# Bench platform for sixteen continuous cultures

**Who needs it**
- Microbiology labs that grow cells for days or weeks and want different conditions in every vial, without tending flasks by hand.
- We build to order, mostly one unit per customer, 40 a year.

**What it must do**
- Hold sixteen vials, each with its own temperature, stirring speed and turbidity reading, taken without sampling in a lit room.
- Reach 42 °C in a 20 °C room, within 0.2 K. Warm 25 mL from 20 to 37 °C in 45 minutes.
- Stir at up to 1,500 rpm.
- Fifteen vials are fed and drained, and keep to 20 to 30 mL by themselves. Two of these may run at other levels, through needles with Luer hubs. The sixteenth stays open as the blank.
- Let a 3.5 mm sampling tube in without opening the vial.
- Be read and set from its front.

**What it must fit**
- Vials of 40 mL, 28 x 95 mm, 24-400 neck.
- Our pump module: 1.65 mm steel tubes, hoses that push over 5 mm ends, RS-485 on a 9-way D-sub.
- Network and USB at the rear. IEC C14 inlet, 230 V, 110 W.

**Limits**
- 420 x 520 mm of bench without rear plugs, 330 mm high with needles.
- 15 kg without cultures; one person carries it.
- 20 N sideways on the top of any station.
- A spilled vial (40 mL) mustn't reach mains parts.
- IEC 61010-1.
- A failed station is changed in the lab with hand tools. The electronics are reached with their leads plugged in.

**Cost and making**
- €3,000 for parts and labour; €3,000 for special tooling in all.
- Maker: a sheet-metal and instrument workshop. It doesn't weld.

## Design

**1. Sixteen climates, so sixteen stations**

A shared water bath gives one temperature, and a belt from one motor gives one speed. Each vial therefore gets its own sleeve with heater, stirrer and optics, on one plate and with one 16-way ribbon. That is 640 sleeves a year: enough for drilling jigs, too few for moulds within the tooling sum. The loads are 0.64 kg of culture, 20 N sideways at a tube's top, and 40 mL of liquid in the wrong place.

**2. Four by four, with the screen in front**

The pitch is 80 mm. A sleeve's board ends 35 mm behind its vial's axis and the next begins 55 mm behind it, which leaves 20 mm for the ribbon's loop. The shield over this array is 372 x 326 mm. Two rows of eight would be 7 x 80 + 132 = 692 mm wide. A 7 inch screen beside the array makes 372 + 165 = 537 mm. Both exceed 420 mm, so the screen lies in front, on a 22° slope.

**3. Stirring through the glass**

A shaft into the vial needs a running seal. Instead, two 10 x 3 mm magnets on a rotor drag a loose 20 x 3 mm bar, 5 mm above them. The rotor is that of a 40 mm, 12 V fan: motor, bearings and mount in one cheap part, which serves the cost aim. The bar's drag is estimated at 0.25 mN m, against 0.6 rated for the motor and 0.8 at which the magnets slip. At 1,500 rpm that is 0.00025 x 157 = 0.04 W, from a fan that takes 1.2 W.

**4. One tube heats, shades and carries**

The vial stands in a black-anodised aluminium tube, 32 x 1.5 mm and 86 mm long. Two 20 ohm resistors in series give 12² / 40 = 3.6 W, or a mean of 3.6 x 14 / 16 = 3.15 W, as two of the sixteen pairs are always off in turn to keep within 110 W. With 25 mL, glass and tube take about 155 J/K, so 17 K needs 155 x 17 / 3.15 = 840 s before losses. An unbroken 3.6 W should lift the tube about 30 K above the room, an estimate. A film thermistor is bonded to the tube itself.

An infrared LED looks in 12 mm above the vial's underside, clear of the bar, and photodiodes look in at 90° and 135° from it. With the tube's screws, the holder around them needs bores from four sides. A mould with four slides would eat the tooling sum, so it is printed in PA12.

**5. Hand loads stay off the solder**

The tube enters its seat with 0.6 mm of play, and two M2 screws, 5 and 15 mm above its foot, draw it on to three lands. With 20 N at the top, the upper screw takes 20 x 86 / (15 + 5²/15) = 103 N. Tightened to 0.06 N m it clamps with 0.06 / (0.2 x 0.002) = 150 N, so the seat stays shut until the PA12 under the screws creeps.

**6. The waste straw sets the volume**

The printed cap holds steel straws in epoxy. The waste straw ends 48 mm above the vial's inner floor: 48.4 x π x 12.8² = 24.9 mL. Whatever rises above that is drawn off, with no level sensor. Two caps carry 100 mm needles, drawn 9 and 39 mm out of their stems, for about 17 and 32 mL. A 4 mm port vents the vial and admits the sampling tube.

**7. A folded box without welds**

Chassis and shield are 1.5 mm steel, and the mounting plate is 2 mm. Flanges close the corners, and nuts, studs and standoffs are clinched in. The plate rests on side walls 345 mm apart. Taken as a 320 mm wide strip under 50 N of sleeves and own weight, it sags 5 x 50 x 345³ / (384 x 210,000 x 213) = 0.6 mm; at 1.5 mm thick it would be 1.3 mm.

**8. Liquid above, mains below**

- An overflow inside a tube leaves by an arch in its foot and a spout, clear of the fan.
- On the plate, 40 mL spreads to 40,000 / (356 x 356) = 0.3 mm. The grommets stand 5 mm high, and the sleeves' 32 nuts have closed ends.
- The plate's rear edge overhangs the wall with the sockets by 9 mm, and its 10 mm rim leads liquid to the sides.
- A steel roof covers the supplies and falls 2° to drains in the floor. Rubber saddles lift the ribbons off its drip edge.

**9. A lid that opens fully wired**

A loose lid would mean unplugging sixteen ribbons. This one hooks on two rear pins, with nylon bushes that keep it on, and all leads that leave it cross at the hinge. The computer rides on the screen's back, so their flat cable is 50 mm long and never flexes. On the chassis floor it would bend at every opening.

A slotted steel stay stops the lid at 56° and holds it at 54°, with an estimated 57 N. Taken as slotted over its whole length, it buckles at about π² x 210,000 x 8.3 / 237² = 306 N.

**10. Power and boards**

Heaters take 4.8 A if all are on, and fans 1.6 A, 8.0 A in all while the fans start; the 12 V supply gives 12.5 A. LEDs, modules, computer and screen take 3.3 A of the 5 V supply's 5 A. The motherboard sorts the ribbons by channel into plug-in cards, whose sockets are keyed against turning and shifting. Each ribbon has a 0.75 A resetting fuse.

**Making**
- Chassis, mounting plate, shield: laser-cut, folded, powder-coated with contacts masked.
- Mains cover and stay: galvanised sheet, which needs no paint.
- Sleeve bases and spacers: laser-cut acetal and acrylic; the bases are then drilled and tapped. Screen gasket and cap seals are cut from foam and silicone sheet.
- Tubes: parted off drawn stock, drilled and tapped in one jig, anodised.
- Holders and caps: printed PA12, with cavities open so that the powder comes out.
- Collars: silicone, in the one mould that the tooling sum buys.
- Boards: assembled and varnished.
- Bought: fans, supplies, computer, screen, connectors, vials, fasteners.

**Assembly and service**
1. Clinch the hardware; fit feet, inlet, switches, earth leads, supplies and mains cover.
2. Screw in the motherboard; plug in cards and modules; hang the stay on its wall pin.
3. Fit screen, computer and leads to the lid. Set it open on a bench stand, plug in, hook it on, fit the bushes and pin the stay. Only then close it.
4. Screw the heaters to each tube, slide the board on from below, bond the thermistor to the tube and solder their leads in the open, then stack the sleeve and fix it with two long screws.
5. Screw down the sleeves, plug in the ribbons, fit shield, collars and vials.

To change a station, take out the vials, pull off the collars, undo four thumb screws and lift the shield. Two screws and one plug then free the sleeve. To reach the electronics, take out the vials, undo two nose screws and raise the lid.

**Check against the brief**
- Sixteen separately controlled stations, the vial size, front screen, rear sockets: met, with 28 mm vials in 29 mm bores.
- 42 °C, 0.2 K and the warm-up time: to be tested.
- 1,500 rpm: to be tested; the bar's drag is an estimate.
- Turbidity in a lit room: to be tested.
- 20 to 30 mL: met, 24.9 mL. Other levels: met, about 17 and 32 mL. Sampling: met, 4 mm port. Blank: met, the sixteenth vial has no cap.
- Pump tubes, hoses and bus: met, 2 mm seats, 5 mm stems and a 9-way D-sub. The bus has a surge clamp; the discharge it survives is to be tested.
- 110 W: not shown, and still to be measured. With all heaters on, the loads in 10 would take 93 W, which is 110 W at an assumed 85% efficiency, with nothing left for the 3.3 V parts, which take up to 4 W. The controller therefore keeps two of the sixteen heater pairs off at any time, each in turn: (93 + 4 - 7) / 0.85 = 106 W, and a mean rise of 30 x 14 / 16 = 26 K still covers the 22 K to 42 °C. Below 82% efficiency the limit is missed, so the supplies' data must confirm more before release.
- Size: met, 379 x 465 mm over screw heads, 295 mm over the raised needle.
- Mass: met, 13.0 kg and an estimated 0.5 kg of cables. One person's grip under the base, on 20 mm feet, is to be tried.
- 20 N: missed at the two needles, not shown at the caps' stems, to be tested at the tubes. At the tube's top a new sleeve holds by the sum in 5, but creep may loosen it. A 32 mm stem would snap at about 18 N, so a cap's longest stems are 23 mm, which hold 18 x 32 / 23 = 25 N before the notch at their sharp roots, which need a fillet. Their tips are 122 mm above the tube's foot, and 20 N there loads the upper screw with 20 x 122 / (15 + 5²/15) = 146 N of its 150. Creep will use up that margin, so the holder needs metal bushes under these screws, and the tubes are to be tested with the push at such a tip. The needles bend well below 20 N; they need a guard, or the buyer must exempt them. Each unit also needs a spare cap with a needle, which isn't in the model yet.
- Spill and IEC 61010-1: to be tested.
- Station change and access with leads plugged in: met, but every vial comes out first.
- Cost and tooling: not costed; both need quotes before release. No welding: met.

**Trade-offs still open**
- Only seven tubes have collars. At the other nine, a spill can pass the 2.5 mm gap in the deck and relies on varnish, grommets and blind nuts. These nine need collars too.
- There is no thermal cut-out. A shorted transistor leaves 3.6 W on, which spoils that culture but stays near 30 K of rise. That estimate must be measured on an empty tube, or a cut-out added.
- The cap's longest stems are slender and, even at 23 mm, can snap in a knock. Their roots must be thickened.
- The mains cover's right end is open for leads; the tabs inside are insulated. If a test finger still reaches live parts, it needs an end plate.
- Pinning the stay with the lid held open is awkward, and a lid that slips crushes fingers. A bench stand must carry it from the first plug until the stay is pinned; it is still to be drawn.

design.py (build123d, millimetres) builds the pieces and their assembly, and ends with product, the parts list, where each made piece names the folder of its shop programs. Its other words: bodies: what moves as one, the first standing still; joins: how the copies of a body hold; joints: a tree, each at 0 in the pose drawn; holds_by: the pair that keeps a setting, or hand, or load; lifts_off: kept on by its weight, or free to be pulled out; cables: drawn only; order: each copy with the way it comes from, and how far; show: about six seconds of the product at work; comes_out: pulls right out; slack: loose by nature, but captive; carries: the load of its use; yearly: how many are made in a year; spec: the ratings, loads, sizes and flows of such a product; turn: leaves its place by turning; drives: what moves each axis; tools: tool points with their payload. Part 1 of 3:

FILE: design.py
"""Vial platform: sixteen culture vials, each heated, stirred and read for turbidity in its own sleeve."""
import math

from build123d import *


UP = (Align.CENTER, Align.CENTER, Align.MIN)
DOWN = (Align.CENTER, Align.CENTER, Align.MAX)

# Array: vial 1 stands at the front left, vial 16 at the back right
ROWS, PITCH, ARRAY_Y = 4, 80, -6
SLEEVES = [((i - (ROWS - 1) / 2) * PITCH, ARRAY_Y + (j - (ROWS - 1) / 2) * PITCH) for j in range(ROWS) for i in range(ROWS)]
CAP_TURNS = [200, 65, 160, -25, 25, 165, -75, 170, 20, -65, -110, 35, 170, 50, 195]
COLLAR_TURNS = [0, 0, 5, 5, 0, 10, -15]
NEEDLES = {13: 39, 14: 9}  # caps with a waste needle, and how far it is drawn out

# Sheet metal, bent at an inside radius of one thickness
SHEET, PLATE = 1.5, 2
CORNER_GAP, LID_GAP, LID_HOLE = 0.6, 2, 4  # the lid's skirts hang clear of the walls, as drip edges

# Shield
SHIELD_W, SHIELD_D, SHIELD_H = 372, 326, 78
SHIELD_SKIRT, SKIRT_CORNER = 20, 3  # the side walls reach down past the base's top
SHIELD_SCREW_Y, SHIELD_POST, SHIELD_POST_D = (-135, 135), 8, 7.1  # thumb screws spring the side walls 0.5 in, at 20 N, on to standoffs in the base
NOTCH_W, NOTCH_FLARE = 4.6, 3  # open slots that drop over a screw or pin
TUBE_HOLE = 37
TIE_HOLE, TIE_PITCH, TIE_COUNT, TIE_Y = 3.2, 45, 9, 154
VENT_L, VENT_W, VENT_PITCH, VENT_RISE, VENT_COLUMNS, VENT_ROWS = 54, 3, 71, 15, 5, 4
LABEL_W, LABEL_H, LABEL_T, LABEL_X, LABEL_DROP = 46, 22, 0.2, 158, 17

# Foot: high enough for fingers to go under the base and carry it
RUBBER_FOOT_D = 25  # diameter at the product
RUBBER_FOOT_D2 = 21  # diameter at the floor
RUBBER_FOOT_H = 20  # height
RUBBER_FOOT_HOLE = 5.3  # hole for the screw
RUBBER_FOOT_SINK = 11  # recess for the screw's head
RUBBER_FOOT_SEAT = 5.6  # from the product to the face under the screw's head
RUBBER_FOOT_WASHER = 12.6  # washer's outside diameter

# Mounting plate: the lid of the base, which runs on into the console
FOOT_H, BASE_H = RUBBER_FOOT_H, 64
PLATE_Z = FOOT_H + BASE_H
DECK_Z = PLATE_Z + SHIELD_H
BASE_W = 356
BASE_L, REAR_Y, KNEE_Y, SLOPE = 463, 175, -183, 22  # length and console
FRONT_Y = REAR_Y - BASE_L
SLOPE_L = (KNEE_Y - FRONT_Y) / math.cos(math.radians(SLOPE))
NOSE_Z = PLATE_Z - SLOPE_L * math.sin(math.radians(SLOPE))
SKIRT, KNEE_RELIEF = 20, 1
EAVE, RIM_H = 9, 10  # the rear edge roofs the inlet and switches, and is turned up to lead spills off at the sides
CONSOLE = Plane((0, (KNEE_Y + FRONT_Y) / 2, (PLATE_Z + NOSE_Z) / 2), (1, 0, 0), Vector(0, 0, 1).rotate(Axis.X, SLOPE))
LID_SCREWS = [(x, NOSE_Z - 11) for x in (-140, 140)]  # in the nose
PIN_DROP = 12.5
HINGE_Y, HINGE_Z, HINGE_PIN, HOOK_PLAY = 160, PLATE_Z - PIN_DROP, 8, 0.5  # the lid hooks on two pins and tips up about them
KEEPER_D, KEEPER_L, KEEPER_SEAT = 8, 6, 8.5  # a bush on each pin is wider than the hook's throat, and keeps the lid on
SLOT_L, SLOT_W, SLOT_Y = 34, 12, 28.5  # ribbon slot, sheltered under each sleeve's board
WINDOW_W, WINDOW_H = 155, 87  # 7 inch screen
SCREEN_W, SCREEN_H, SCREEN_T, SCREEN_EAR_X, SCREEN_EAR_Y, SCREEN_POST = 165, 100, 5.3, 89, 35, 10
SCREEN_POST_TAP = 4  # the screen's standoffs are blind
SCREEN_EARS = [(i * SCREEN_EAR_X, j * SCREEN_EAR_Y) for i in (-1, 1) for j in (-1, 1)]
GASKET_T = 4  # squeezed by a third
GROMMET_LIP, GROMMET_RIM, GROMMET_UNDER = 5, 1, 1.5  # stands above a spill
PLATE_STUD = (162, 120)
CLIP_Y, CLIP_W, CLIP_L, CLIP_H, CLIP_T = 114, 26, 12, 10, 1.2  # flat-cable clips before the hinge
LEAD_CLIP_W, LEAD_CLIP_H, LEAD_CLIP_THROAT = 12, 8, 3  # clips of the computer's round leads

# Chassis
FEET = [(x, y) for x in (-150, 150) for y in (-260, 145)]
FLOOR_Z = FOOT_H + SHEET
CHASSIS_X = BASE_W / 2 - PLATE - LID_GAP
CHASSIS_REAR, CHASSIS_FRONT = REAR_Y - EAVE, FRONT_Y + PLATE
CONSOLE_DROP, HINGE_DROP = 3.4, 2.5  # the lid lies on the level edges of the side walls, and clears the others
AIR_Y, AIR_Z = (-70, 0, 70), [FOOT_H + 12 + 8 * k for k in range(4)]  # side and rear vents
PANEL_Z = FOOT_H + 25  # rear sockets and switches
INLET_X, SWITCH_X, SERIAL_X, USB_X, LAN_X = -140, (-100, -70), 60, 105, 140
INLET_CUT, SWITCH_CUT, USB_CUT, LAN_CUT = (27.5, 32), (13, 19.2), (17, 13), (15, 19)  # IEC 60320 C14, rocker, USB A, RJ45 keystone
SERIAL_CUT, SERIAL_SCREWS = (19, 10.5), 25  # D-sub 9
CHASSIS_STUD = (-100, 118)

# Mains cover: a roof over supplies, inlet and switches, which falls to its front wall and has a lip at each end
COVER_LEFT, COVER_RIGHT, COVER_FRONT, COVER_REAR = SHEET + 1 - CHASSIS_X, 156, 22, CHASSIS_REAR - SHEET
COVER_Z, COVER_FALL, COVER_LIP, END_LIP = FOOT_H + 44.5, 2, 14, 10
DRAIN_Y, LEAD_Y = COVER_FRONT - 1, 15  # slots in the floor reach under the front wall's face, and the leads along it keep clear of them
COVER_SCREWS = [(x, COVER_Z + 8) for x in (-160, -80, 80)]
WAY_X, WAY_W, WAY_H = -80, 34, 22  # way out for the 5 V and 12 V leads, between two columns of vials
ROOF = Plane((0, COVER_REAR - SHEET, COVER_Z), (1, 0, 0), Vector(0, 0, 1).rotate(Axis.X, COVER_FALL))
COVER_STUD = (-20, -20)  # earth stud under the roof, from its rear edge at x = 0
# Five saddles lift the ribbons off the drip edge. The end ones are squeezed against the lips, so the four gaps are
# the roof's only outlets: each lies over a drain, and none over the way out.
SADDLE_L, SADDLE_W, SADDLE_H, SADDLE_Y, DIP_Y = 72, 9, 8, 31, 54
END_SADDLE_L, SADDLE_SQUEEZE = 39, 0.5
SADDLE_X = [(COVER_LEFT + COVER_RIGHT) / 2 + k * PITCH for k in (-1, 0, 1)]
END_SADDLE_X = [x + s * (SHEET - SADDLE_SQUEEZE + END_SADDLE_L / 2) for x, s in ((COVER_LEFT, 1), (COVER_RIGHT, -1))]

# Prop: a captive stay inside the right wall. It hangs from the lid's skirt, and its slot runs on a pin in the wall.
# The slot's end stops the lid at 56 degrees, 21 short of its balance; there the prop drops, and a hooked notch takes 57 N.
PROP_PIVOT_Y, PROP_PIN_Y, PROP_PIN_Z = 50, -120, PLATE_Z - 21
PROP_L, PROP_W, PROP_SLOT, PROP_OVER, PROP_DROP, PROP_HOOK = 240, 18, 5.5, 3, 7, 3
PROP_POST, PROP_BOSS, PROP_WASHER = 8, 12, 1  # standoffs in wall and prop; the prop's reaches through the wall to the skirt, less its end play
PROP_NOTCH, PROP_SAG = 14, 0.5  # the wall's notch for the pivot; until it is pinned the boss lies in it, this far under the skirt's hole
PROP_X = CHASSIS_X - PROP_POST - PROP_WASHER
PROP_SHUT = math.hypot(PROP_PIVOT_Y - PROP_PIN_Y, HINGE_Z - PROP_PIN_Z)
PROP_LEAN = math.degrees(math.asin((HINGE_Z - PROP_PIN_Z) / PROP_SHUT))
LID_OPEN = 54  # on its prop

# Shoulder screws 5 x 6, M4 in the prop's slot and 5 x 4, M4 at its pivot
SHOULDER_SCREW_D, SHOULDER_SCREW_L, PIVOT_SCREW_L, SHOULDER_SCREW_M, SHOULDER_SCREW_B = 5, 6, 4, 4, 8
SHOULDER_SCREW_NECK, SHOULDER_SCREW_NECK_L, SHOULDER_SCREW_HEAD, SHOULDER_SCREW_K = 3, 2, 9, 4

# Fasteners
CLEAR_M2, CLEAR_M3, CLEAR_M4, CLINCH_HOLE, CLINCH_M5_HOLE, STUD_D = 2.4, 3.4, 4.3, 4.2, 6.4, 4
UNC4, UNC4_PITCH, UNC4_CLEAR = 2.85, 0.635, 3.2  # 4-40 UNC
MOUNT_SCREW_L, STACK_SCREW_L, JACK_SCREW_L = 12.7, 57.2, 4.8  # 1/2, 2 1/4 and 3/16 inch
SLEEVE_NUT_H, SLEEVE_NUT_SHANK, NUT_H = 1.8, 1.4, 3.2
SLEEVE_NUT_BARREL, SLEEVE_NUT_L, SLEEVE_NUT_BORE, SLEEVE_NUT_TAP = 3.8, 8.5, 7, 5.3  # closed end, so that nothing seeps down the thread
EARTH_STUD_L, LID_STUD_L, M2_SCREW_L, THUMB_SCREW_L = 16, 10, 5, 8
UNC4_WASHER, M2_WASHER = (7, 0.7), (5, 0.8)  # captive spring washers, across and high; the 4-40 screws take 0.15 N m, the M2 0.06

# Sleeve, from the mounting plate up
BASE_X, BASE_Y, BASE_T = 70, 42, 8
MOUNTS = [(-29, 15), (29, -15)]
FAN_S, FAN_T, FAN_P, FAN_HOLE, FAN_FLANGE, FAN_BORE, FAN_HUB, FAN_ARM, FAN_BLADES = 40, 20, 32, 3.5, 3.5, 37.4, 22, 2.5, 7
FAN_HUB_TOP = FAN_T - 0.5
STACK_HOLES = [(-FAN_P / 2, FAN_P / 2), (FAN_P / 2, -FAN_P / 2)]
MAGNET_D, MAGNET_T, MAGNET_X = 10, 3, 5.5
SPACER_T, SPACER_BORE, SPACERS = 2, 30, 2
HOLDER_S, HOLDER_H, HOLDER_FLOOR, POST_D, SCREW_POST_D, POST_H = 45, 25, 2, 5, 7.5, 3
HOLDER_SKIN, HOLDER_RING = 1, 1.4
SEAT_PLAY, SEAT_LEAD, LAND_W, LAND_SPREAD, LAND_RAMP = 0.6, 0.5, 4, 60, 2  # the tube goes in loose, and two screws draw it on to three lands
LOCK_ANGLE, LOCK_RISES, LOCK_BOSS = 0, (5, 15), 8
OPTIC_D, OPTIC_L, OPTIC_FLANGE, OPTIC_RIM, OPTIC_RISE, OPTIC_WINDOW = 5, 7.6, 5.8, 1, 12, 5.5  # T-1 3/4 lamp
OPTIC_BOND, OPTIC_WELL, OPTIC_BOSS = 0.1, 6.4, 9  # each optic is bedded in black silicone, flange down in its well, and pushes out from the seat
OPTIC_BACK = 0.6  # the lenses stand clear of the tube, which lifts out past them
LED_ANGLE = 270
OPTIC_ANGLES = [LED_ANGLE, LED_ANGLE - 90, LED_ANGLE + 135 - 360]
TUBE_D, TUBE_OUT, TUBE_BREAK = 32, 42, 0.4
TUBE_BORE = 29  # drawn tube 32 x 1.5
OPTIC_R = TUBE_D / 2 + OPTIC_BACK + OPTIC_L
# Drain: an overflow leaves by an arch in the tube's foot and a channel sunk in the holder's floor, and a spout drops it on the plate, clear of the fan
WEEP_ANGLE, WEEP_RISE, WEEP_W, WEEP_H, WEEP_SINK, WEEP_R = 270, 2.1, 6, 5.5, 1, 8
SPOUT_DROP, SPOUT_TIP = 6, 4  # turned down, it also shuts the light out
HEATER_W, HEATER_H, HEATER_T, HEATER_EYE, HEATER_LEADS, HEATER_LIFT = 8.1, 11.4, 2.8, 8.2, 5.08, 4  # TO-126, in heat-sink paste
HEATER_ANGLES, HEATER_PAD_R, TUBE_TAP = (0, 180), 21, 2
FILM_W, FILM_T, FILM_L, FILM_ANGLE, FILM_PAD_R = 3.6, 0.5, 14, 90, 19  # thermistor
FILM_PLAY = 0.7  # it is bonded to the tube first, and goes down its channel untouched
PCB, PIN = 1.6, 2.54
BOARD_X, BOARD_FRONT, BOARD_REAR, BOARD_HOLE, HEADER_Y = 25, -25, 35, 32.6, 29
TERMINALS = {"fan": (19, 29, 0), "led": (-10, -20.5, 270), "diode 90": (-20, -12, 180), "diode 135": (20.5, 10.5, 0)}  # place and mouth
FAN_Z = BASE_T
SPACER_Z = FAN_Z + FAN_T
HOLDER_Z = SPACER_Z + SPACERS * SPACER_T
VIAL_Z = HOLDER_Z + HOLDER_FLOOR
BOARD_Z = HOLDER_Z + HOLDER_H
HEATER_Z = BOARD_Z + PCB + HEATER_LIFT
LOCK_R = TUBE_D / 2 + HEATER_T  # one length of screw serves heaters and holder, and ends inside the tube's wall
TUBE_L = SHIELD_H + TUBE_OUT - VIAL_Z
TUBE_WINDOWS = [*((angle, OPTIC_RISE) for angle in OPTIC_ANGLES), (WEEP_ANGLE, WEEP_RISE)]
TUBE_TAPS = [*((angle, HEATER_Z + HEATER_EYE - VIAL_Z) for angle in HEATER_ANGLES), *((LOCK_ANGLE, z) for z in LOCK_RISES)]

# Vial with its GPI 24-400 neck, and stir bar
VIAL_D, VIAL_H, VIAL_WALL, VIAL_FLOOR, SHOULDER = 28, 95, 1.2, 1.5, 80
NECK_T, NECK_E, NECK_BORE, NECK_H = 23.7, 21.5, 17.5, 10.5
THREAD_PITCH, THREAD_ROOT, THREAD_CREST, THREAD_TURNS, THREAD_Z = 3.175, 1.9, 0.9, 1.5, 88.5
BAR_L, BAR_D = 20, 3

# Cap
CAP_D, CAP_H, CAP_EDGE = 28.5, 13, 0.5
CAP_ROOF, CAP_PLAY, SEAL_T, SEAL_GAP, SEAL_CATCH, SEAL_PLAY = 4.5, 0.25, 0.8, 0.65, 0.4, 0.2
CAP_Z = VIAL_H + SEAL_GAP + CAP_ROOF - CAP_H
PORT_D, PORT_R = 4, 5.5
STEM_D, STEM_BORE, STEM_R = 5, 2.2, 6.5
# Radius, bearing, lean, skew and length; the skew lets needles pass each other, and the feed's drops fall 2 clear of waste straw and neck
STEMS = {"waste": (STEM_R, -3, 15, 0, 23), "spare": (STEM_R, 195, 10, 4, 23), "feed": (STEM_R, 70, 10, 5, 13), "middle": (0, 140, 35, 0, 8)}
NEEDLE_D, NEEDLE_BORE, NEEDLE_L, HUB_L = 1.65, 1.2, 100, 17  # 16 gauge with an ISO 80369-7 Luer hub
NEEDLE_SEAT = 2  # room for epoxy, which seals the straw in
WASTE_L, WASTE_IN, FEED_L, FEED_IN = 70, 18, 20, 10  # the waste straw ends at the 25 mL level, the feed straw in the neck

# Collar
COLLAR_D, COLLAR_TOP, COLLAR_H, COLLAR_RIM = 66, 42, 26, 1.5
TAB_W, TAB_R, TAB_T, TAB_BLEND = 20, 31, 2.5, 6
COLLAR_WALL, COLLAR_GRIP = 2, 0.8

# Electronics in the base
MAIN_W, MAIN_D, MAIN_Y, MAIN_POST = 320, 200, -87, 10
MAIN_Z = FOOT_H + MAIN_POST
DRIP_Y, DRIP_Z, ARCH_Z, LOOP_W = 45.5, 3, 24, 6.5  # each ribbon hangs in a drip loop, and rises again to its grommet
RUN_Z, RUN_STEP = PLATE_Z - 7, 1  # a column's four ribbons run under the lid to the hinge, and back over the mains cover
CLIP_X = [x for x, _ in SLEEVES[:ROWS]]
SLOT_PITCH, SLOT_ROW_Y, SLOT_PINS, SLOT_SPAN = 38, -22, 20, 11 * PIN
SLOT_KEY, MODULE_KEY = 6, 3  # this pin of each strip is pulled and its socket plugged, so nothing goes in turned round or a pin off
CARD_SLOTS = [((k - 3.5) * SLOT_PITCH, SLOT_ROW_Y) for k in range(8)]
MAIN_HOLES = [(x, y) for x in (-153, -70, 70, 153) for y in (-94, 94)] + [(k * SLOT_PITCH, -53) for k in (-2, 0, 2)]
CHANNELS = ["fan", "tachometer", "heater", "thermistor", "led", "diode 90", "diode 135", "spare"]
CARDS = {"Driver card": (0, 2, 4), "Thermistor card": (3,), "Photodiode card": (5, 6)}
CARD_W, CARD_L = 33, 56
MODULE_W, MODULE_L, MODULE_PINS, MODULE_SPAN, MODULE_Y = 18, 33, 12, 6 * PIN, -69
MODULES = [((k - 1.5) * 2 * SLOT_PITCH, MODULE_Y) for k in range(4)]
HEADER_ROWS = (60, 76)
HEADERS = [((ROWS * i + j - 7.5) * SLOT_PITCH / 2, HEADER_ROWS[j % 2]) for j in range(ROWS) for i in range(ROWS)]
MAIN_TERMINALS = {"5 V": (-153, -78, 180), "12 V": (-85, 93, 90), "pumps": (85, 93, 90)}  # place and mouth
TVS_AT = (1, -10.5)  # the RS-485 lines' TVS array, from the middle pin of the pumps' terminal
LINK_AT = (5, -73)  # wired pin for pin to the Raspberry Pi's pins 1 to 10
SOCKET_H, BAR_H, PIN_W, PIN_OUT = 8.5, 2.54, 0.64, 6
CARD_Z = MAIN_Z + PCB + SOCKET_H + BAR_H
BOX_W, BOX_H, BOX_WALL, BOX_FLOOR, PLUG_H, RIBBON_RISE = 8.9, 9, 1.2, 2.6, 10.4, 10.8  # DIN 41651 box header and plug
PI_AT, PI_L, PI_W, PI_T = (-10, 10), 85, 56, 1.4  # on the screen's back, with its ports to the left and its pins to the rear
PI_HOLES = [(x, y) for x in (-39, 19) for y in (-24.5, 24.5)]  # Raspberry Pi, 58 x 49
PI_POST, PI_POST_D, PI_SCREW_D, PI_SCREW_L = 5, 5, 2.5, 5  # the screen is sold with these four tapped posts
PI_ON_SCREEN = Location((*PI_AT, -SCREEN_T - PCB - PI_POST), (0, 180, 0))
PI_LAN, PI_USB, PI_GPIO, PI_DSI = (17.75, 7.5), (-19, 4.5), (-10, 24.5), -38.5
PI_KEY = 20  # this spare ground pin is clipped and the plug's way blocked, so the plug doesn't seat turned round
SCREEN_DSI, DSI_LOOP = (PI_AT[0] - PI_DSI + 22, PI_AT[1]), 6.5  # the screen's socket lies in line with the computer's, for a 15-way flat cable of 50
LAN_PLUG, USB_PLUG, PLUG_IN, PLUG_OUT, LINK_H = (11.7, 8), (12, 4.5), 10, 16, 14
# The computer's three leads run in clips under the lid, and each has a free loop at the hinge: the link lead above the mains cover,
# the network and USB leads beside its open end. Those two cross the lid side by side, in front of the first row of sleeves.
LINK_D, LAN_D, USB_D, LEAD_GAP, LEAD_BEND, LEAD_Z = 4, 4, 3.5, 4.2, 13, PLATE_Z - 6.5
LINK_X, LINK_RISE_Y, LINK_BACK_X = PI_AT[0] - PI_GPIO[0] + 7.5 * PIN, -165, -5  # it runs to the hinge in line with pins 1 to 10
CROSS_Y, SIDE_X, SWERVE_Y, LAST_CLIP, LOOP_X = -174, 142, (44, 72), (164, 88), 168.5
LAN_LOOP = dict(stud=PLATE_STUD[0], top=PLATE_Z - 14, back=HINGE_Y - 5, low=PANEL_Z - 4)  # passes under the lid's earth stud
USB_LOOP = dict(stud=LOOP_X, top=LEAD_Z, back=HINGE_Y, low=PANEL_Z - 10)  # passes beside it
LEAD_CLIPS = [*((LINK_X, y, 180) for y in (SLEEVES[0][1], 0, CLIP_Y)), *((x, CROSS_Y, 90) for x in (-60, 100)),
              *((SIDE_X, y, 0) for y in (SLEEVES[0][1], ARRAY_Y + PITCH / 2)), (*LAST_CLIP, 180)]  # place and turn
SUPPLY_12 = dict(size=(159, 97, 30), step=17, ends=7, pitch=9.5, vents=(16, 10), holes=[(x, y) for x in (-58.5, 58.5) for y in (-38.5, 38.5)])
SUPPLY_5 = dict(size=(78, 51, 28), step=14, ends=5, pitch=7.62, vents=(6, 4), holes=[(-27.5, 0), (27.5, 0)])
SUPPLY_12_AT, SUPPLY_5_AT = Location((50, 76, FLOOR_Z), (0, 0, 180)), Location((-128, 66, FLOOR_Z))
SUPPLY_TAP = 2  # a screw that enters a supply deeper can touch live parts
SUPPLY_SCREW_L, SUPPLY_WASHER = 4, (6.2, 0.8)  # M3 at 0.3 N m; its captive DIN 127 washer keeps the tip short of that depth
RING_T, RING_REACH, LOCK_T = 0.75, 17, 0.5
RIBBON_T, RIBBON_W = 0.9, 15 * PIN / 2  # 16 cores; the width is between the outer two
HEADER_TURN = 180  # every ribbon's header, on sleeve and motherboard alike, has its key to the rear and pin 1 on the right


# ---------------------------------------------------------------- sheet metal

def folded(points, t, plane, back=0):
    """Section of a sheet whose outside runs counter-clockwise through the points; so many of the first bends turn back."""
    with BuildSketch(plane) as section:
        with BuildLine():
            FilletPolyline(*points, radius=[t if k < back else 2 * t for k in range(len(points) - 2)])
            offset(amount=t, side=Side.LEFT)
        make_face()
    return section.sketch


def bend_zone(t, plane):
    """Section of a right-angle bend; its outer corner is the plane's origin and it lies toward -x and -y."""
    with BuildSketch(plane) as section:
        with Locations((-2 * t, -2 * t)):
            Circle(2 * t)
            Circle(t, mode=Mode.SUBTRACT)
            Rectangle(2 * t, 2 * t, align=Align.MIN, mode=Mode.INTERSECT)
    return section.sketch


def notch(length, flare):
    """A slot from the origin along x to the sheet's edge, with a flared mouth."""
    half = NOTCH_W / 2
    with BuildSketch() as slot:
        Circle(half)
        Polygon((0, -half), (length - flare, -half), (length, -half - flare), (length, half + flare), (length - flare, half), (0, half), align=None)
    return slot.sketch


def make_shield():
    x, y, turn = SHIELD_W / 2, SHIELD_D / 2, 2 * SHEET
    side_h = SHIELD_H + SHIELD_SKIRT
    with BuildPart() as shield:
        extrude(folded([(y, -SHIELD_H), (y, 0), (-y, 0), (-y, -SHIELD_H)], SHEET, Plane.YZ), x - turn, both=True)
        extrude(folded([(x, -side_h), (x, 0), (-x, 0), (-x, -side_h)], SHEET, Plane.XZ), y - turn, both=True)
        with Locations(*[(0, s * (y - SHEET / 2), -turn) for s in (-1, 1)]):  # front and rear walls close the corners, up to the bends' reliefs
            Box(SHIELD_W, SHEET, SHIELD_H - turn, align=DOWN)
        with Locations(*[(s * (x - SHEET / 2), 0, -turn) for s in (-1, 1)]):
            Box(SHEET, SHIELD_D - 2 * (SHEET + CORNER_GAP), side_h - turn, align=DOWN)
        fillet(shield.edges().filter_by(Axis.X).group_by(Axis.Z)[0], SKIRT_CORNER)
        with BuildSketch():
            with Locations(*SLEEVES):
                Circle(TUBE_HOLE / 2)
            with GridLocations(TIE_PITCH, 2 * TIE_Y, TIE_COUNT, 2):
                Circle(TIE_HOLE / 2)
        extrude(amount=-SHEET, mode=Mode.SUBTRACT)
        with BuildSketch(Plane.XZ.offset(y)):
            with Locations((0, -VENT_RISE * (VENT_ROWS + 1) / 2)), GridLocations(VENT_PITCH, VENT_RISE, VENT_COLUMNS, VENT_ROWS):
                SlotOverall(VENT_L, VENT_W)
        extrude(amount=-SHEET, mode=Mode.SUBTRACT)
        with BuildSketch(Plane.YZ):
            with Locations(*[(u, -SHIELD_H - PIN_DROP) for u in SHIELD_SCREW_Y]):
                add(notch(SHIELD_SKIRT - PIN_DROP, NOTCH_FLARE), rotation=-90)
        extrude(amount=x, both=True, mode=Mode.SUBTRACT)
    return shield.part


def make_mounting_plate():
    x, turn = BASE_W / 2, 2 * PLATE
    sin, cos, tan = (f(math.radians(SLOPE)) for f in (math.sin, math.cos, math.tan))
    knee = turn * math.tan(math.radians(SLOPE / 2)) + KNEE_RELIEF
    nose = turn * math.tan(math.radians(45 - SLOPE / 2))
    outline = [(REAR_Y - PLATE, PLATE_Z + RIM_H), (REAR_Y - PLATE, PLATE_Z), (KNEE_Y, PLATE_Z), (FRONT_Y, NOSE_Z), (FRONT_Y, NOSE_Z - SKIRT)]
    with BuildPart() as side:
        extrude(bend_zone(PLATE, Plane((x, REAR_Y - turn, PLATE_Z), (1, 0, 0), (0, -1, 0))), REAR_Y - turn - KNEE_Y - knee)
        with Locations((x, KNEE_Y + knee, PLATE_Z - turn)):
            Box(PLATE, REAR_Y - turn - KNEE_Y - knee, SKIRT - turn, align=(Align.MAX, Align.MIN, Align.MAX))
        start = SLOPE_L / 2 - knee
        extrude(bend_zone(PLATE, Plane(CONSOLE.from_local_coords((x, start, 0)), (1, 0, 0), -CONSOLE.y_dir)), SLOPE_L - knee - nose)
        _, y0, z0 = CONSOLE.from_local_coords((0, start, -turn))
        y1, high = FRONT_Y + PLATE + CORNER_GAP, (SKIRT - turn) / cos
        z1 = z0 - (y0 - y1) * tan
        with BuildSketch(Plane.YZ.offset(x)):
            Polygon((y0, z0), (y1, z1), (y1, z1 - high), (y0, z0 - high), align=None)
        extrude(amount=PLATE, dir=(-1, 0, 0))
        with BuildSketch(Plane.YZ.offset(x)):
            with Locations(*[(y, HINGE_Z) for y in SHIELD_SCREW_Y]):
                Circle(SHIELD_POST_D / 2)
            with Locations((HINGE_Y, HINGE_Z)):  # hook: the bare pin passes its throat, and the bush fills its seat
                add(notch(REAR_Y - turn - HINGE_Y, NOTCH_FLARE / 2))
                SlotCenterToCenter(2 * HOOK_PLAY, KEEPER_SEAT)
        extrude(amount=-PLATE, mode=Mode.SUBTRACT)
        mirror(about=Plane.YZ)
    with BuildPart() as plate:
        extrude(folded(outline, PLATE, Plane.YZ, back=1), x - turn, both=True)
        add(side.part)
        with Locations((0, FRONT_Y + PLATE / 2, NOSE_Z - nose)):  # the front flange closes the corners
            Box(BASE_W, PLATE, SKIRT - nose, align=DOWN)
        with BuildSketch(Plane.XZ.offset(-FRONT_Y)):
            with Locations(*LID_SCREWS):
                Circle(LID_HOLE / 2)
        extrude(amount=-PLATE, mode=Mode.SUBTRACT)
        with BuildSketch(Plane.YZ.offset(x)):
            with Locations((PROP_PIVOT_Y, HINGE_Z)):
                Circle(PROP_SLOT / 2)
        extrude(amount=-PLATE, mode=Mode.SUBTRACT)
        with BuildSketch(Plane.XY.offset(PLATE_Z)):
            with Locations(*SLEEVES):
                with Locations(*MOUNTS):
                    Circle(CLINCH_HOLE / 2)
                with Locations((0, SLOT_Y)):
                    SlotOverall(SLOT_L, SLOT_W)
            with Locations(PLATE_STUD):
                Circle(STUD_D / 2)
        extrude(amount=-PLATE, mode=Mode.SUBTRACT)
        with BuildSketch(CONSOLE):
            RectangleRounded(WINDOW_W, WINDOW_H, 2)
            with Locations(*SCREEN_EARS):
                Circle(CLINCH_HOLE / 2)
        extrude(amount=-PLATE, mode=Mode.SUBTRACT)
    return plate.part


def supply_holes():
    return [tuple((at * Pos(*hole)).position)[:2] for at, supply in ((SUPPLY_12_AT, SUPPLY_12), (SUPPLY_5_AT, SUPPLY_5)) for hole in supply["holes"]]


def make_chassis():
    x, turn = CHASSIS_X, 2 * SHEET
    level = PLATE_Z - PLATE
    top = level - HINGE_DROP
    nose_z = NOSE_Z + PLATE * math.tan(math.radians(SLOPE)) - CONSOLE_DROP / math.cos(math.radians(SLOPE))
    knee_y = CHASSIS_FRONT + (level - nose_z) / math.tan(math.radians(SLOPE))
    low = FOOT_H + turn
    with BuildPart() as side:
        extrude(bend_zone(SHEET, Plane((x, CHASSIS_FRONT + turn, FOOT_H), (1, 0, 0), (0, 1, 0))), CHASSIS_REAR - CHASSIS_FRONT - 2 * turn)
        with BuildSketch(Plane.YZ.offset(x)):
            Polygon((CHASSIS_FRONT, low), (CHASSIS_REAR, low), (CHASSIS_REAR, top), (HINGE_Y, level), (knee_y, level), (CHASSIS_FRONT, nose_z), align=None)
            with Locations((HINGE_Y, HINGE_Z)):
                Circle(CLINCH_HOLE / 2, mode=Mode.SUBTRACT)
            with Locations(*[(y, z) for y in AIR_Y for z in AIR_Z]):
                SlotOverall(VENT_L, VENT_W, mode=Mode.SUBTRACT)
        extrude(amount=-SHEET)
        mirror(about=Plane.YZ)
    with BuildPart() as chassis:
        extrude(folded([(CHASSIS_FRONT, nose_z), (CHASSIS_FRONT, FOOT_H), (CHASSIS_REAR, FOOT_H), (CHASSIS_REAR, top)], SHEET, Plane.YZ), x - turn, both=True)
        add(side.part)
        for y, z in ((CHASSIS_REAR - SHEET / 2, top), (CHASSIS_FRONT + SHEET / 2, nose_z)):
            with Locations((0, y, low)):
                Box(2 * (x - SHEET - CORNER_GAP), SHEET, z - low, align=UP)
        with BuildSketch(Plane.XY.offset(FOOT_H)):
            with Locations(*FEET):
                Circle(CLINCH_M5_HOLE / 2)
            with Locations(*[(u, MAIN_Y + v) for u, v in MAIN_HOLES]):
                Circle(CLINCH_HOLE / 2)
            with Locations(*supply_holes()):
                Circle(CLEAR_M3 / 2)
            with Locations(CHASSIS_STUD):
                Circle(STUD_D / 2)
            with Locations((0, DRAIN_Y)), GridLocations(PITCH, 0, ROWS, 1):
                SlotOverall(VENT_L, VENT_W)
        extrude(amount=SHEET, mode=Mode.SUBTRACT)
        with BuildSketch(Plane.XZ.offset(-CHASSIS_REAR)):
            for u, cut in ((INLET_X, INLET_CUT), *((u, SWITCH_CUT) for u in SWITCH_X), (USB_X, USB_CUT), (LAN_X, LAN_CUT), (SERIAL_X, SERIAL_CUT)):
                with Locations((u, PANEL_Z)):
                    Rectangle(*cut)
            with Locations((SERIAL_X, PANEL_Z)), GridLocations(SERIAL_SCREWS, 0, 2, 1):
                Circle(UNC4_CLEAR / 2)
            with Locations(*COVER_SCREWS):
                Circle(LID_HOLE / 2)
            with Locations(*[(0, z) for z in AIR_Z]):
                SlotOverall(VENT_L, VENT_W)
        extrude(amount=SHEET, mode=Mode.SUBTRACT)
        with BuildSketch(Plane.XZ.offset(-CHASSIS_FRONT)):
            with Locations(*LID_SCREWS):
                Circle(CLINCH_HOLE / 2)
        extrude(amount=-SHEET, mode=Mode.SUBTRACT)
        with BuildSketch(Plane.YZ.offset(x)):
            with Locations((PROP_PIN_Y, PROP_PIN_Z)):
                Circle(SHIELD_POST_D / 2)
            with Locations((PROP_PIVOT_Y, level)):
                SlotOverall(2 * (level - HINGE_Z + PROP_SAG) + SHIELD_POST_D, PROP_NOTCH, rotation=90)
        extrude(amount=-SHEET, mode=Mode.SUBTRACT)
    return chassis.part


def roof_z(y):
    return COVER_Z - (COVER_REAR - SHEET - y) * math.tan(math.radians(COVER_FALL))


def make_mains_cover():
    lip, turn = COVER_REAR - SHEET, 2 * SHEET
    outline = [(lip, COVER_Z + COVER_LIP), (lip, COVER_Z), (COVER_FRONT, roof_z(COVER_FRONT)), (COVER_FRONT, FLOOR_Z)]
    tray = [(COVER_LEFT, END_LIP), (COVER_LEFT, -SHEET), (COVER_RIGHT, -SHEET), (COVER_RIGHT, END_LIP)]
    rear_bend, front_bend = (r * math.tan(math.radians(45 - COVER_FALL / 2)) for r in (SHEET, turn))
    flat = (lip - COVER_FRONT) / math.cos(math.radians(COVER_FALL)) - rear_bend - front_bend
    with BuildPart() as cover:
        extrude(folded(outline, SHEET, Plane.YZ.offset(COVER_LEFT + turn), back=1), COVER_RIGHT - COVER_LEFT - 2 * turn, dir=(1, 0, 0))
        extrude(folded(tray, SHEET, Plane(ROOF.origin, (1, 0, 0), -ROOF.y_dir).offset(rear_bend)), flat, dir=-ROOF.y_dir)  # end lips
        with BuildSketch(Plane.XZ.offset(-COVER_REAR)):
            with Locations(*COVER_SCREWS):
                Circle(CLINCH_HOLE / 2)
        extrude(amount=SHEET, mode=Mode.SUBTRACT)
        with BuildSketch(Plane.XZ.offset(-COVER_FRONT)):
            with Locations((WAY_X, FLOOR_Z)):
                RectangleRounded(WAY_W, 2 * WAY_H, 5)
        extrude(amount=-SHEET, mode=Mode.SUBTRACT)
        with BuildSketch(ROOF):
            with Locations(COVER_STUD):
                Circle(STUD_D / 2)
        extrude(amount=-SHEET, mode=Mode.SUBTRACT)
    return cover.part


def make_saddle(length):
    with BuildPart() as saddle:
        with BuildSketch(Plane.YZ):
            SlotOverall(2 * SADDLE_H, SADDLE_W, rotation=90)
            split(bisect_by=Plane.XZ, keep=Keep.BOTTOM)
        extrude(amount=length / 2, both=True)
    return saddle.part


def make_prop():
    """Its pivot is the x axis and its outer face lies on x = 0; it runs toward -y, with the notch upward."""
    catch = (-PROP_L, 0), (PROP_HOOK - PROP_L, PROP_DROP), (-PROP_L, PROP_DROP)
    with BuildPart() as prop:
        for start, width, mode in ((0, PROP_W, Mode.ADD), (PROP_OVER - round(PROP_SHUT), PROP_SLOT, Mode.SUBTRACT)):
            with BuildSketch(Plane.YZ):
                Polygon(*catch, align=None)
                offset(amount=width / 2)
                SlotCenterPoint(((start - PROP_L) / 2, 0), (start, 0), width)
            extrude(amount=-PLATE, mode=mode)
        with BuildSketch(Plane.YZ):
            Circle(SHIELD_POST_D / 2)
        extrude(amount=-PLATE, mode=Mode.SUBTRACT)
    return prop.part


def make_screen_gasket():
    with BuildPart() as gasket:
        with BuildSketch():
            RectangleRounded(SCREEN_W, SCREEN_H, 2)
            RectangleRounded(WINDOW_W + 1, WINDOW_H + 1, 2, mode=Mode.SUBTRACT)
        extrude(amount=GASKET_T)
    return gasket.part


# ---------------------------------------------------------------- sleeve

def radial(angle, r, z):
    """The upright plane at radius r that looks outward at that angle; its y points up."""
    out = Vector(1, 0, 0).rotate(Axis.Z, angle)
    return Plane(out * r + Vector(0, 0, z), out.rotate(Axis.Z, 90), out)


def make_sleeve_base():
    with BuildPart() as base:
        with BuildSketch():
            RectangleRounded(BASE_X, BASE_Y, 2)
            Circle(SPACER_BORE / 2, mode=Mode.SUBTRACT)  # air for the fan's motor
            with Locations(*MOUNTS):
                Circle(UNC4_CLEAR / 2, mode=Mode.SUBTRACT)
            with Locations(*STACK_HOLES):
                Circle(UNC4 / 2, mode=Mode.SUBTRACT)
        extrude(amount=BASE_T)
    return base.part


def make_spacer():
    with BuildPart() as spacer:
        with BuildSketch():
            RectangleRounded(BASE_Y, BASE_Y, 2)
            Circle(SPACER_BORE / 2, mode=Mode.SUBTRACT)
            with Locations(*STACK_HOLES):
                Circle(UNC4_CLEAR / 2, mode=Mode.SUBTRACT)
        extrude(amount=SPACER_T)
    return spacer.part


def optic_seat(angle, z):
    """Where that optic's flange bears, with z outward; the flat at its cathode lies toward -x,"""
    return radial(angle, OPTIC_R, z + OPTIC_RISE).location * Rot(0, 0, 0 if angle == LED_ANGLE else 180)


def spout(start, wall):
    """Side view of the drain from that radius outward: its bore, or with a wall its outside."""
    low, high = HOLDER_FLOOR - WEEP_SINK - wall, HOLDER_FLOOR - WEEP_SINK + WEEP_H + wall
    near, far = HOLDER_S / 2 + HOLDER_SKIN - wall, HOLDER_S / 2 + HOLDER_SKIN + WEEP_H + wall
    mouth = -SPOUT_DROP - (0 if wall else SPOUT_TIP)
    with BuildSketch(Plane.XZ.rotated((0, 0, WEEP_ANGLE))) as side:
        with BuildLine():
            FilletPolyline((start, high), (far, high), (far, mouth - SPOUT_TIP), radius=WEEP_H - HOLDER_SKIN + wall)
            Polyline((far, mouth - SPOUT_TIP), (near, mouth), (near, low), (start, low), (start, high))
        make_face()
    return side.sketch


def make_holder():
    block_h, tube_r, seat_r = HOLDER_H - POST_H, TUBE_D / 2, (TUBE_D + SEAT_PLAY) / 2
    seats = [Plane(optic_seat(angle, HOLDER_FLOOR)) for angle in OPTIC_ANGLES]
    locks = [radial(LOCK_ANGLE, LOCK_R, HOLDER_FLOOR + z) for z in LOCK_RISES]
    channel_w, channel_r, bore_r = FILM_W + 2 * FILM_PLAY, tube_r + FILM_T + FILM_PLAY, OPTIC_D / 2 + OPTIC_BOND
    with BuildPart() as holder:
        with BuildSketch():
            RectangleRounded(HOLDER_S, HOLDER_S, 2)
            RectangleRounded(HOLDER_S - 2 * HOLDER_SKIN, HOLDER_S - 2 * HOLDER_SKIN, 2 - HOLDER_SKIN, mode=Mode.SUBTRACT)
            Circle(seat_r + HOLDER_RING)
            with PolarLocations(HOLDER_S / 2, 4, start_angle=45):  # ribs from the ring into the corners
                Rectangle(2 * (HOLDER_S / math.sqrt(2) - HOLDER_S / 2 - 1.3), HOLDER_SKIN)
            with PolarLocations(HOLDER_S / 4, 1, start_angle=LOCK_ANGLE):  # boss of the tube's screws
                Rectangle(HOLDER_S / 2, LOCK_BOSS)
            with PolarLocations((channel_r + HOLDER_RING) / 2, 1, start_angle=FILM_ANGLE):  # back of the thermistor's channel
                Rectangle(channel_r + HOLDER_RING, channel_w + 2 * HOLDER_RING)
        extrude(amount=block_h)
        with GridLocations(FAN_P, FAN_P, 2, 2):  # posts lift the board's leads clear
            Cylinder(POST_D / 2, HOLDER_H, align=UP)
        with Locations(*STACK_HOLES):
            Cylinder(SCREW_POST_D / 2, HOLDER_H, align=UP)
            Cylinder(CLEAR_M3 / 2, HOLDER_H, align=UP, mode=Mode.SUBTRACT)
        with BuildSketch(*[seat.offset(OPTIC_RIM) for seat in seats]):  # bosses of the optics
            Circle(OPTIC_BOSS / 2)
        extrude(amount=tube_r - OPTIC_R - OPTIC_RIM)
        extrude(spout(tube_r, HOLDER_SKIN), WEEP_W / 2 + HOLDER_SKIN, both=True)
        with Locations((0, 0, HOLDER_FLOOR)):
            Cylinder(seat_r, block_h, align=UP, mode=Mode.SUBTRACT)
        with PolarLocations(seat_r, 3, LOCK_ANGLE - LAND_SPREAD, 3 * LAND_SPREAD):  # lands, which centre the tube
            Box(2 * SEAT_PLAY, LAND_W, block_h, align=UP)
        with Locations((0, 0, block_h)):
            Cylinder(tube_r, block_h - HOLDER_FLOOR, align=DOWN, mode=Mode.SUBTRACT)
            Cone(tube_r, seat_r + SEAT_LEAD, LAND_RAMP, align=DOWN, mode=Mode.SUBTRACT)
        extrude(spout(WEEP_R, 0), WEEP_W / 2, both=True, mode=Mode.SUBTRACT)
        with BuildSketch(radial(FILM_ANGLE, channel_r, block_h)):
            Rectangle(channel_w, FILM_L, align=(Align.CENTER, Align.MAX))
        extrude(amount=-2, mode=Mode.SUBTRACT)
        with BuildSketch(*locks):
            Circle(CLEAR_M2 / 2)
        extrude(amount=-2 * HEATER_T, mode=Mode.SUBTRACT)
        with BuildSketch(*locks):
            Circle(M2_WASHER[0] / 2 + 0.4)
        extrude(amount=HOLDER_S / 4, mode=Mode.SUBTRACT)
        with BuildSketch(*seats):
            Circle(bore_r)
        extrude(amount=TUBE_BORE / 2 - OPTIC_R, mode=Mode.SUBTRACT)
        with BuildSketch(*seats):  # the well's flat takes the flange one way round only
            Circle(OPTIC_WELL / 2)
            with Locations((-bore_r - OPTIC_BOND, 0)):
                Rectangle(OPTIC_WELL, OPTIC_WELL, align=(Align.MAX, Align.CENTER), mode=Mode.SUBTRACT)
        extrude(amount=OPTIC_RIM, mode=Mode.SUBTRACT)
        with BuildSketch(seats[-1].offset(OPTIC_RIM)):  # the corner is opened for the flange
            Circle(OPTIC_WELL / 2 + 0.4)
        extrude(amount=HOLDER_S / 4, mode=Mode.SUBTRACT)
    return holder.part


def make_tube():
    with BuildPart() as tube:
        Cylinder(TUBE_D / 2, TUBE_L, align=UP)
        Cylinder(TUBE_BORE / 2, TUBE_L, align=UP, mode=Mode.SUBTRACT)
        foot, mouth = tube.edges().filter_by(GeomType.CIRCLE).group_by(Axis.Z)
        chamfer([*mouth, foot.sort_by(SortBy.RADIUS)[-1]], TUBE_BREAK)
        with BuildSketch(*[radial(angle, TUBE_D / 2, z) for angle, z in TUBE_WINDOWS]):
            Circle(OPTIC_WINDOW / 2)
        extrude(amount=-TUBE_D / 4, mode=Mode.SUBTRACT)
        with BuildSketch(*[radial(angle, TUBE_D / 2, z) for angle, z in TUBE_TAPS]):
            Circle(TUBE_TAP / 2)
        extrude(amount=-TUBE_D / 4, mode=Mode.SUBTRACT)
    return tube.part


def lead_pads(angle, r, span):
    return [tuple(radial(angle, r, 0).from_local_coords((s * span / 2, 0, 0)))[:2] for s in (-1, 1)]


def make_sleeve_board():
    with BuildPart() as board:
        with BuildSketch():
            with Locations((0, (BOARD_FRONT + BOARD_REAR) / 2)):
                RectangleRounded(2 * BOARD_X, BOARD_REAR - BOARD_FRONT, 1)
            Circle(BOARD_HOLE / 2, mode=Mode.SUBTRACT)
            with Locations(*STACK_HOLES):
                Circle(UNC4_CLEAR / 2, mode=Mode.SUBTRACT)
            with Locations(*[p for angle in HEATER_ANGLES for p in lead_pads(angle, HEATER_PAD_R, HEATER_LEADS)], *lead_pads(FILM_ANGLE, FILM_PAD_R, PIN)):
                Circle(0.5, mode=Mode.SUBTRACT)
        extrude(amount=PCB)
    return board.part

def make_fan_frame():
    with BuildPart() as frame:
        with BuildSketch(Plane.XY, Plane.XY.offset(FAN_T - FAN_FLANGE)):
            RectangleRounded(FAN_S, FAN_S, 3.4)
        extrude(amount=FAN_FLANGE)
        Cylinder(FAN_S / 2 - 0.2, FAN_T, align=UP)
        Cylinder(FAN_BORE / 2, FAN_T, align=UP, mode=Mode.SUBTRACT)
        with BuildSketch():
            Circle(FAN_HUB / 2)  # stator's base, with its commutation board
            with PolarLocations((FAN_HUB + FAN_BORE) / 4, 3):
                Rectangle((FAN_BORE - FAN_HUB) / 2 + 1.5, 3.8)
        extrude(amount=FAN_ARM)
        with GridLocations(FAN_P, FAN_P, 2, 2):  # ribbed corners take the stack screws' load
            Cylinder(FAN_HOLE / 2 + 1.5, FAN_T, align=UP)
            Cylinder(FAN_HOLE / 2, FAN_T, align=UP, mode=Mode.SUBTRACT)
        with Locations((FAN_HUB / 2, 0, 0)):  # channel of the leads
            Box(FAN_S / 2, 2.6, 1.3, align=(Align.MIN, Align.CENTER, Align.MIN), mode=Mode.SUBTRACT)
    return frame.part


def make_fan_rotor():
    low = FAN_ARM + 0.4
    middle, tall = (low + FAN_HUB_TOP) / 2, FAN_HUB_TOP - low - 1.5
    with BuildPart() as blade:
        with BuildSketch(Plane.YZ.offset(FAN_HUB / 2 - 2.5)):
            Polygon((-5, middle - tall / 2), (-4, middle - tall / 2), (5, middle + tall / 2), (4, middle + tall / 2), align=None)
        extrude(amount=FAN_BORE / 2)
        Cylinder(FAN_BORE / 2 - 0.6, FAN_T, align=UP, mode=Mode.INTERSECT)
    with BuildPart() as rotor:
        with Locations((0, 0, low)):
            Cylinder(FAN_HUB / 2, FAN_HUB_TOP - low, align=UP)
        with PolarLocations(0, FAN_BLADES):
            add(blade.part)
    return rotor.part


def make_magnet():
    with BuildPart() as magnet:
        Cylinder(MAGNET_D / 2, MAGNET_T, align=UP)
    return magnet.part


def make_heater():
    """Stands on z = 0 with its back on x = 0; the leads are cranked out to their pads, which takes the strain off the solder."""
    pad, lead = HEATER_PAD_R - TUBE_D / 2, 0.5
    with BuildPart() as heater:
        Box(HEATER_T, HEATER_W, HEATER_H, align=(Align.MIN, Align.CENTER, Align.MIN))
        with Locations(Location((0, 0, HEATER_EYE), (0, 90, 0))):
            Cylinder(CLEAR_M2 / 2, HEATER_T, align=UP, mode=Mode.SUBTRACT)
        with GridLocations(0, HEATER_LEADS, 1, 2):
            with Locations((HEATER_T / 2, 0, 0)):
                Box(lead, 0.7, HEATER_LIFT / 2, align=DOWN)
            with Locations((HEATER_T / 2, 0, -HEATER_LIFT / 2)):
                Box(pad - HEATER_T / 2, 0.7, lead, align=(Align.MIN, Align.CENTER, Align.MIN))
            with Locations((pad, 0, lead - HEATER_LIFT / 2)):
                Box(lead, 0.7, lead + HEATER_LIFT / 2 + PCB + 1, align=DOWN)
    return heater.part


def make_thermistor():
    """The film hangs from z = 0, curved to the tube, whose axis is z; the leads step out and rise to their pads."""
    r, wire = TUBE_D / 2, 0.4
    with BuildPart() as thermistor:
        with Locations((r, 0, 0)):
            Box(2 * FILM_T, FILM_W, FILM_L, align=DOWN)
        Cylinder(r + FILM_T, FILM_L, align=DOWN, mode=Mode.INTERSECT)
        Cylinder(r, FILM_L, align=DOWN, mode=Mode.SUBTRACT)
        with GridLocations(0, PIN, 1, 2):
            with Locations((r, 0, 0)):
                Box(FILM_PAD_R - r, 0.7, wire, align=(Align.MIN, Align.CENTER, Align.MAX))
            with Locations((FILM_PAD_R, 0, -wire)):
                Box(wire, 0.7, POST_H + PCB, align=UP)
    return thermistor.part


def make_optic():
    """LED or photodiode: the flange bears on z = 0 and the lens looks down."""
    with BuildPart() as optic:
        Cylinder(OPTIC_D / 2, OPTIC_L - OPTIC_D / 2, align=DOWN)
        with Locations((0, 0, OPTIC_D / 2 - OPTIC_L)):
            Sphere(OPTIC_D / 2)
        with BuildSketch():
            Circle(OPTIC_FLANGE / 2)
            with Locations((-OPTIC_D / 2 - 0.05, 0)):  # flat at the cathode
                Rectangle(OPTIC_FLANGE, OPTIC_FLANGE, align=(Align.MAX, Align.CENTER), mode=Mode.SUBTRACT)
        extrude(amount=OPTIC_RIM)
        with GridLocations(PIN, 0, 2, 1):
            Box(0.5, 0.5, 3, align=UP)
    return optic.part


def make_grommet():
    """It is cut from one end to its slit, wraps the ribbon, and is squeezed shut by the slot; drawn as fitted."""
    with BuildPart() as grommet:
        with BuildSketch():
            SlotOverall(SLOT_L, SLOT_W)
        extrude(amount=-PLATE)
        for z, lip, taper in ((0, GROMMET_LIP, 40), (-PLATE, -GROMMET_UNDER, 0)):
            with BuildSketch(Plane.XY.offset(z)):
                SlotOverall(SLOT_L + 2 * GROMMET_RIM, SLOT_W + 2 * GROMMET_RIM)
            extrude(amount=lip, taper=taper)
        with BuildSketch():
            SlotOverall(RIBBON_W + RIBBON_T, RIBBON_T)
        extrude(amount=GROMMET_LIP, both=True, mode=Mode.SUBTRACT)
    return grommet.part


def make_clip(width, height, throat):
    """Sticks under z = 0; the cables slip in sideways, over the lip of its arm."""
    with BuildPart() as clip:
        with BuildSketch(Plane.XZ):
            Rectangle(width, height, align=(Align.CENTER, Align.MAX))
            with Locations((0, -CLIP_T)):
                Rectangle(width - 2 * CLIP_T, height - 2 * CLIP_T, align=(Align.CENTER, Align.MAX), mode=Mode.SUBTRACT)
            with Locations((width / 2, -CLIP_T)):
                Rectangle(CLIP_T, throat, align=Align.MAX, mode=Mode.SUBTRACT)
        extrude(amount=CLIP_L / 2, both=True)
    return clip.part


# ---------------------------------------------------------------- vial, cap and collar

def thread(z, turns, play=0):
    """The 24-400 thread, rising from the angle 0 at height z; play widens it to the cap's groove."""
    flank = (THREAD_ROOT - THREAD_CREST) / (NECK_T - NECK_E)
    r0, r1 = NECK_E / 2 - 0.2, NECK_T / 2 + play
    h0, h1 = THREAD_ROOT / 2 + 0.2 * flank + play, THREAD_CREST / 2 + play * (1 - flank)
    with BuildPart() as ridge:
        with BuildLine():
            Helix(THREAD_PITCH, turns * THREAD_PITCH, NECK_E / 2, (0, 0, z))
        with BuildSketch(Plane.XZ):
            Polygon((r0, z - h0), (r1, z - h1), (r1, z + h1), (r0, z + h0), align=None)
        sweep(is_frenet=True)
    return ridge.part


def make_vial():
    r, neck_z = VIAL_D / 2, VIAL_H - NECK_H
    with BuildPart() as vial:
        with BuildSketch(Plane.XZ):
            with BuildLine():
                FilletPolyline((0, 0), (r, 0), (r, SHOULDER), (NECK_E / 2, neck_z - 1), (NECK_E / 2, VIAL_H), radius=2)
                FilletPolyline((0, VIAL_FLOOR), (r - VIAL_WALL, VIAL_FLOOR), (r - VIAL_WALL, SHOULDER - 0.6), (NECK_BORE / 2, neck_z - 1), (NECK_BORE / 2, VIAL_H), radius=1)
                Line((0, 0), (0, VIAL_FLOOR))
                Line((NECK_BORE / 2, VIAL_H), (NECK_E / 2, VIAL_H))
            make_face()
            with Locations((NECK_E / 2, neck_z + 0.8)):  # transfer bead
                Circle((NECK_T - NECK_E) / 2)
        revolve(axis=Axis.Z)
        add(thread(THREAD_Z, THREAD_TURNS))
    return vial.part


def make_stir_bar():
    with BuildPart() as bar:
        with BuildSketch():
            SlotOverall(BAR_L, BAR_D)
            split(bisect_by=Plane.XZ)
        revolve(axis=Axis.X)
    return bar.part


def stem(name):
    """The place where that stem leaves the cap's top, with z along its bore."""
    r, bearing, lean, skew, _ = STEMS[name]
    return Rot(0, 0, bearing) * Location((r, 0, CAP_H), (skew, lean, 0))


def make_cap():
    bore_r, depth = NECK_E / 2 + CAP_PLAY, CAP_H - CAP_ROOF
    groove_z = THREAD_Z - CAP_Z + CAP_PLAY - 0.02  # screwed tight, the lower flank bears
    with BuildPart() as cap:
        Cylinder(CAP_D / 2, CAP_H, align=UP)
        fillet(cap.edges().filter_by(GeomType.CIRCLE), CAP_EDGE)
        Cylinder(bore_r, depth, align=UP, mode=Mode.SUBTRACT)
        add(thread(groove_z - THREAD_PITCH, 1, CAP_PLAY), mode=Mode.SUBTRACT)
        add(thread(groove_z, THREAD_TURNS + 0.1, CAP_PLAY), mode=Mode.SUBTRACT)
        with Locations((0, 0, depth)):  # groove that keeps the seal in
            Cylinder(bore_r + SEAL_CATCH + SEAL_PLAY, SEAL_T + SEAL_PLAY, align=DOWN, mode=Mode.SUBTRACT)
        for name, (*_, length) in STEMS.items():
            with Locations(stem(name) * Pos(0, 0, -STEM_D / 2)):
                Cylinder(STEM_D / 2, length + STEM_D / 2, align=UP)
        for name, (*_, length) in STEMS.items():
            with Locations(stem(name)):
                Cylinder(STEM_BORE / 2, length, align=UP, mode=Mode.SUBTRACT)
                Cylinder(NEEDLE_SEAT / 2, CAP_ROOF + 2, align=DOWN, mode=Mode.SUBTRACT)
        with Locations((0, -PORT_R, CAP_H)):  # sampling port and vent
            Hole(PORT_D / 2, CAP_ROOF)
    return cap.part


def make_cap_seal():
    with BuildPart() as seal:
        with BuildSketch():
            Circle(NECK_E / 2 + CAP_PLAY + SEAL_CATCH)
            Circle(NECK_BORE / 2, mode=Mode.SUBTRACT)
        extrude(amount=SEAL_T)
    return seal.part


def make_cannula(length):
    with BuildPart() as cannula:
        with BuildSketch():
            Circle(NEEDLE_D / 2)
            Circle(NEEDLE_BORE / 2, mode=Mode.SUBTRACT)
        extrude(amount=-length)
    return cannula.part


def make_needle_hub():
    with BuildPart() as hub:
        with BuildSketch(Plane.XZ):
            Polygon((NEEDLE_BORE / 2, 0), (2, 0), (2.2, 6), (2.8, 7), (3, HUB_L - 1), (3.4, HUB_L - 1), (3.4, HUB_L), (2.15, HUB_L), (1.85, 7), (NEEDLE_BORE / 2, 5), align=None)
        revolve(axis=Axis.Z)
        with Locations((0, 0, HUB_L)), PolarLocations(3.4, 2):  # Luer lock lugs
            Box(1, 3, 1, align=DOWN)
    return hub.part


def make_collar():
    under = COLLAR_H - TAB_T
    inner_top, inner_foot = COLLAR_TOP / 2 - COLLAR_WALL, COLLAR_D / 2 - COLLAR_WALL
    tab_y, to_ring, to_tab = TAB_R - TAB_W / 2, COLLAR_TOP / 2 + TAB_BLEND, TAB_W / 2 + TAB_BLEND
    blend_y = (to_ring ** 2 - to_tab ** 2 + tab_y ** 2) / (2 * tab_y)
    blend_x = math.sqrt(to_ring ** 2 - blend_y ** 2)
    with BuildPart() as collar:
        with BuildSketch(Plane.XY.offset(under)):
            Polygon((0, 0), (blend_x, blend_y), (0, tab_y), (-blend_x, blend_y), align=None)
            with Locations((blend_x, blend_y), (-blend_x, blend_y)):
                Circle(TAB_BLEND, mode=Mode.SUBTRACT)
            with Locations((0, tab_y)):
                Circle(TAB_W / 2)
            mirror(about=Plane.XZ)
            Circle(COLLAR_TOP / 2)
        extrude(amount=TAB_T)
        fillet(collar.edges().group_by(Axis.Z)[-1], 1)
        with BuildSketch(Plane.XZ):
            Polygon((inner_foot, 0), (COLLAR_D / 2, 0), (COLLAR_D / 2, COLLAR_RIM), (COLLAR_TOP / 2, under), (inner_top, under), (inner_foot, COLLAR_RIM), align=None)
        revolve(axis=Axis.Z)
        Cylinder((TUBE_D - COLLAR_GRIP) / 2, COLLAR_H, align=UP, mode=Mode.SUBTRACT)
    return collar.part


def make_label():
    with BuildPart() as label:
        Box(LABEL_W, LABEL_H, LABEL_T, align=UP)
    return label.part


# ---------------------------------------------------------------- boards and connectors

def make_motherboard():
    with BuildPart() as board:
        with BuildSketch():
            RectangleRounded(MAIN_W, MAIN_D, 2)
            with Locations(*MAIN_HOLES):
                Circle(1.6, mode=Mode.SUBTRACT)
        extrude(amount=PCB)
    return board.part


def make_card():
    with BuildPart() as card:
        with BuildSketch():
            RectangleRounded(CARD_W, CARD_L, 1)
        extrude(amount=PCB)
    return card.part


def make_module():
    """Microcontroller module with its two rows of pins."""
    with BuildPart() as module:
        Box(MODULE_W, MODULE_L, PCB, align=UP)
        with Locations((0, 0, PCB)):
            Box(7, 7, 1, rotation=(0, 0, 45), align=UP)
        with Locations((0, 3 - MODULE_L / 2, PCB)):
            Box(7.5, 5.5, 2.6, align=UP)
        with GridLocations(MODULE_SPAN, 0, 2, 1):
            add(make_pin_header(MODULE_PINS, MODULE_KEY))
    return module.part


def keyed_row(pins, key):
    """The places of a strip's pins, from pin 1 at the rear, less the one that is the key."""
    return [(0, ((pins + 1) / 2 - n) * PIN) for n in range(1, pins + 1) if n != key]


def make_pin_header(pins, key):
    """Hangs under a board at z = 0."""
    with BuildPart() as header:
        Box(PIN, pins * PIN, BAR_H, align=DOWN)
        with Locations(*keyed_row(pins, key)):
            Box(PIN_W, PIN_W, BAR_H + PIN_OUT, align=DOWN)
    return header.part


def make_pin_socket(pins, key):
    with BuildPart() as socket:
        Box(PIN, pins * PIN, SOCKET_H, align=UP)
        with Locations((0, 0, SOCKET_H)), Locations(*keyed_row(pins, key)):
            Box(PIN_W - 0.02, PIN_W - 0.02, PIN_OUT + 0.5, align=DOWN, mode=Mode.SUBTRACT)
    return socket.part


def make_box_header(columns):
    length = (columns + 3) * PIN
    with BuildPart() as header:
        Box(length, BOX_W, BOX_H, align=UP)
        with Locations((0, 0, BOX_FLOOR)):
            Box(length - 2 * BOX_WALL, BOX_W - 2 * BOX_WALL, BOX_H, align=UP, mode=Mode.SUBTRACT)
            with Locations((0, -BOX_W / 2, 0)):  # keyway
                Box(4.5, BOX_W / 2, BOX_H, align=UP, mode=Mode.SUBTRACT)
            with GridLocations(PIN, PIN, columns, 2):
                Box(PIN_W, PIN_W, PIN_OUT, align=UP)
    return header.part


def keyed_rows(columns, key):
    """The places of the pins in two rows, from pin 1 toward -x and -y, less the one that is the key."""
    return [((k // 2 - (columns - 1) / 2) * PIN, (k % 2 - 0.5) * PIN) for k in range(2 * columns) if k + 1 != key]


def make_plug(columns, length, width, height, blocked=None):
    """Two rows of contacts and a key; it seats on z = 0."""
    with BuildPart() as plug:
        Box(length, width, height, align=UP)
        with Locations((0, -width / 2, 0)):
            Box(3.8, 2, PIN_OUT, align=UP)
        with Locations(*keyed_rows(columns, blocked)):
            Box(PIN_W - 0.02, PIN_W - 0.02, PIN_OUT + 0.5, align=UP, mode=Mode.SUBTRACT)
    return plug.part
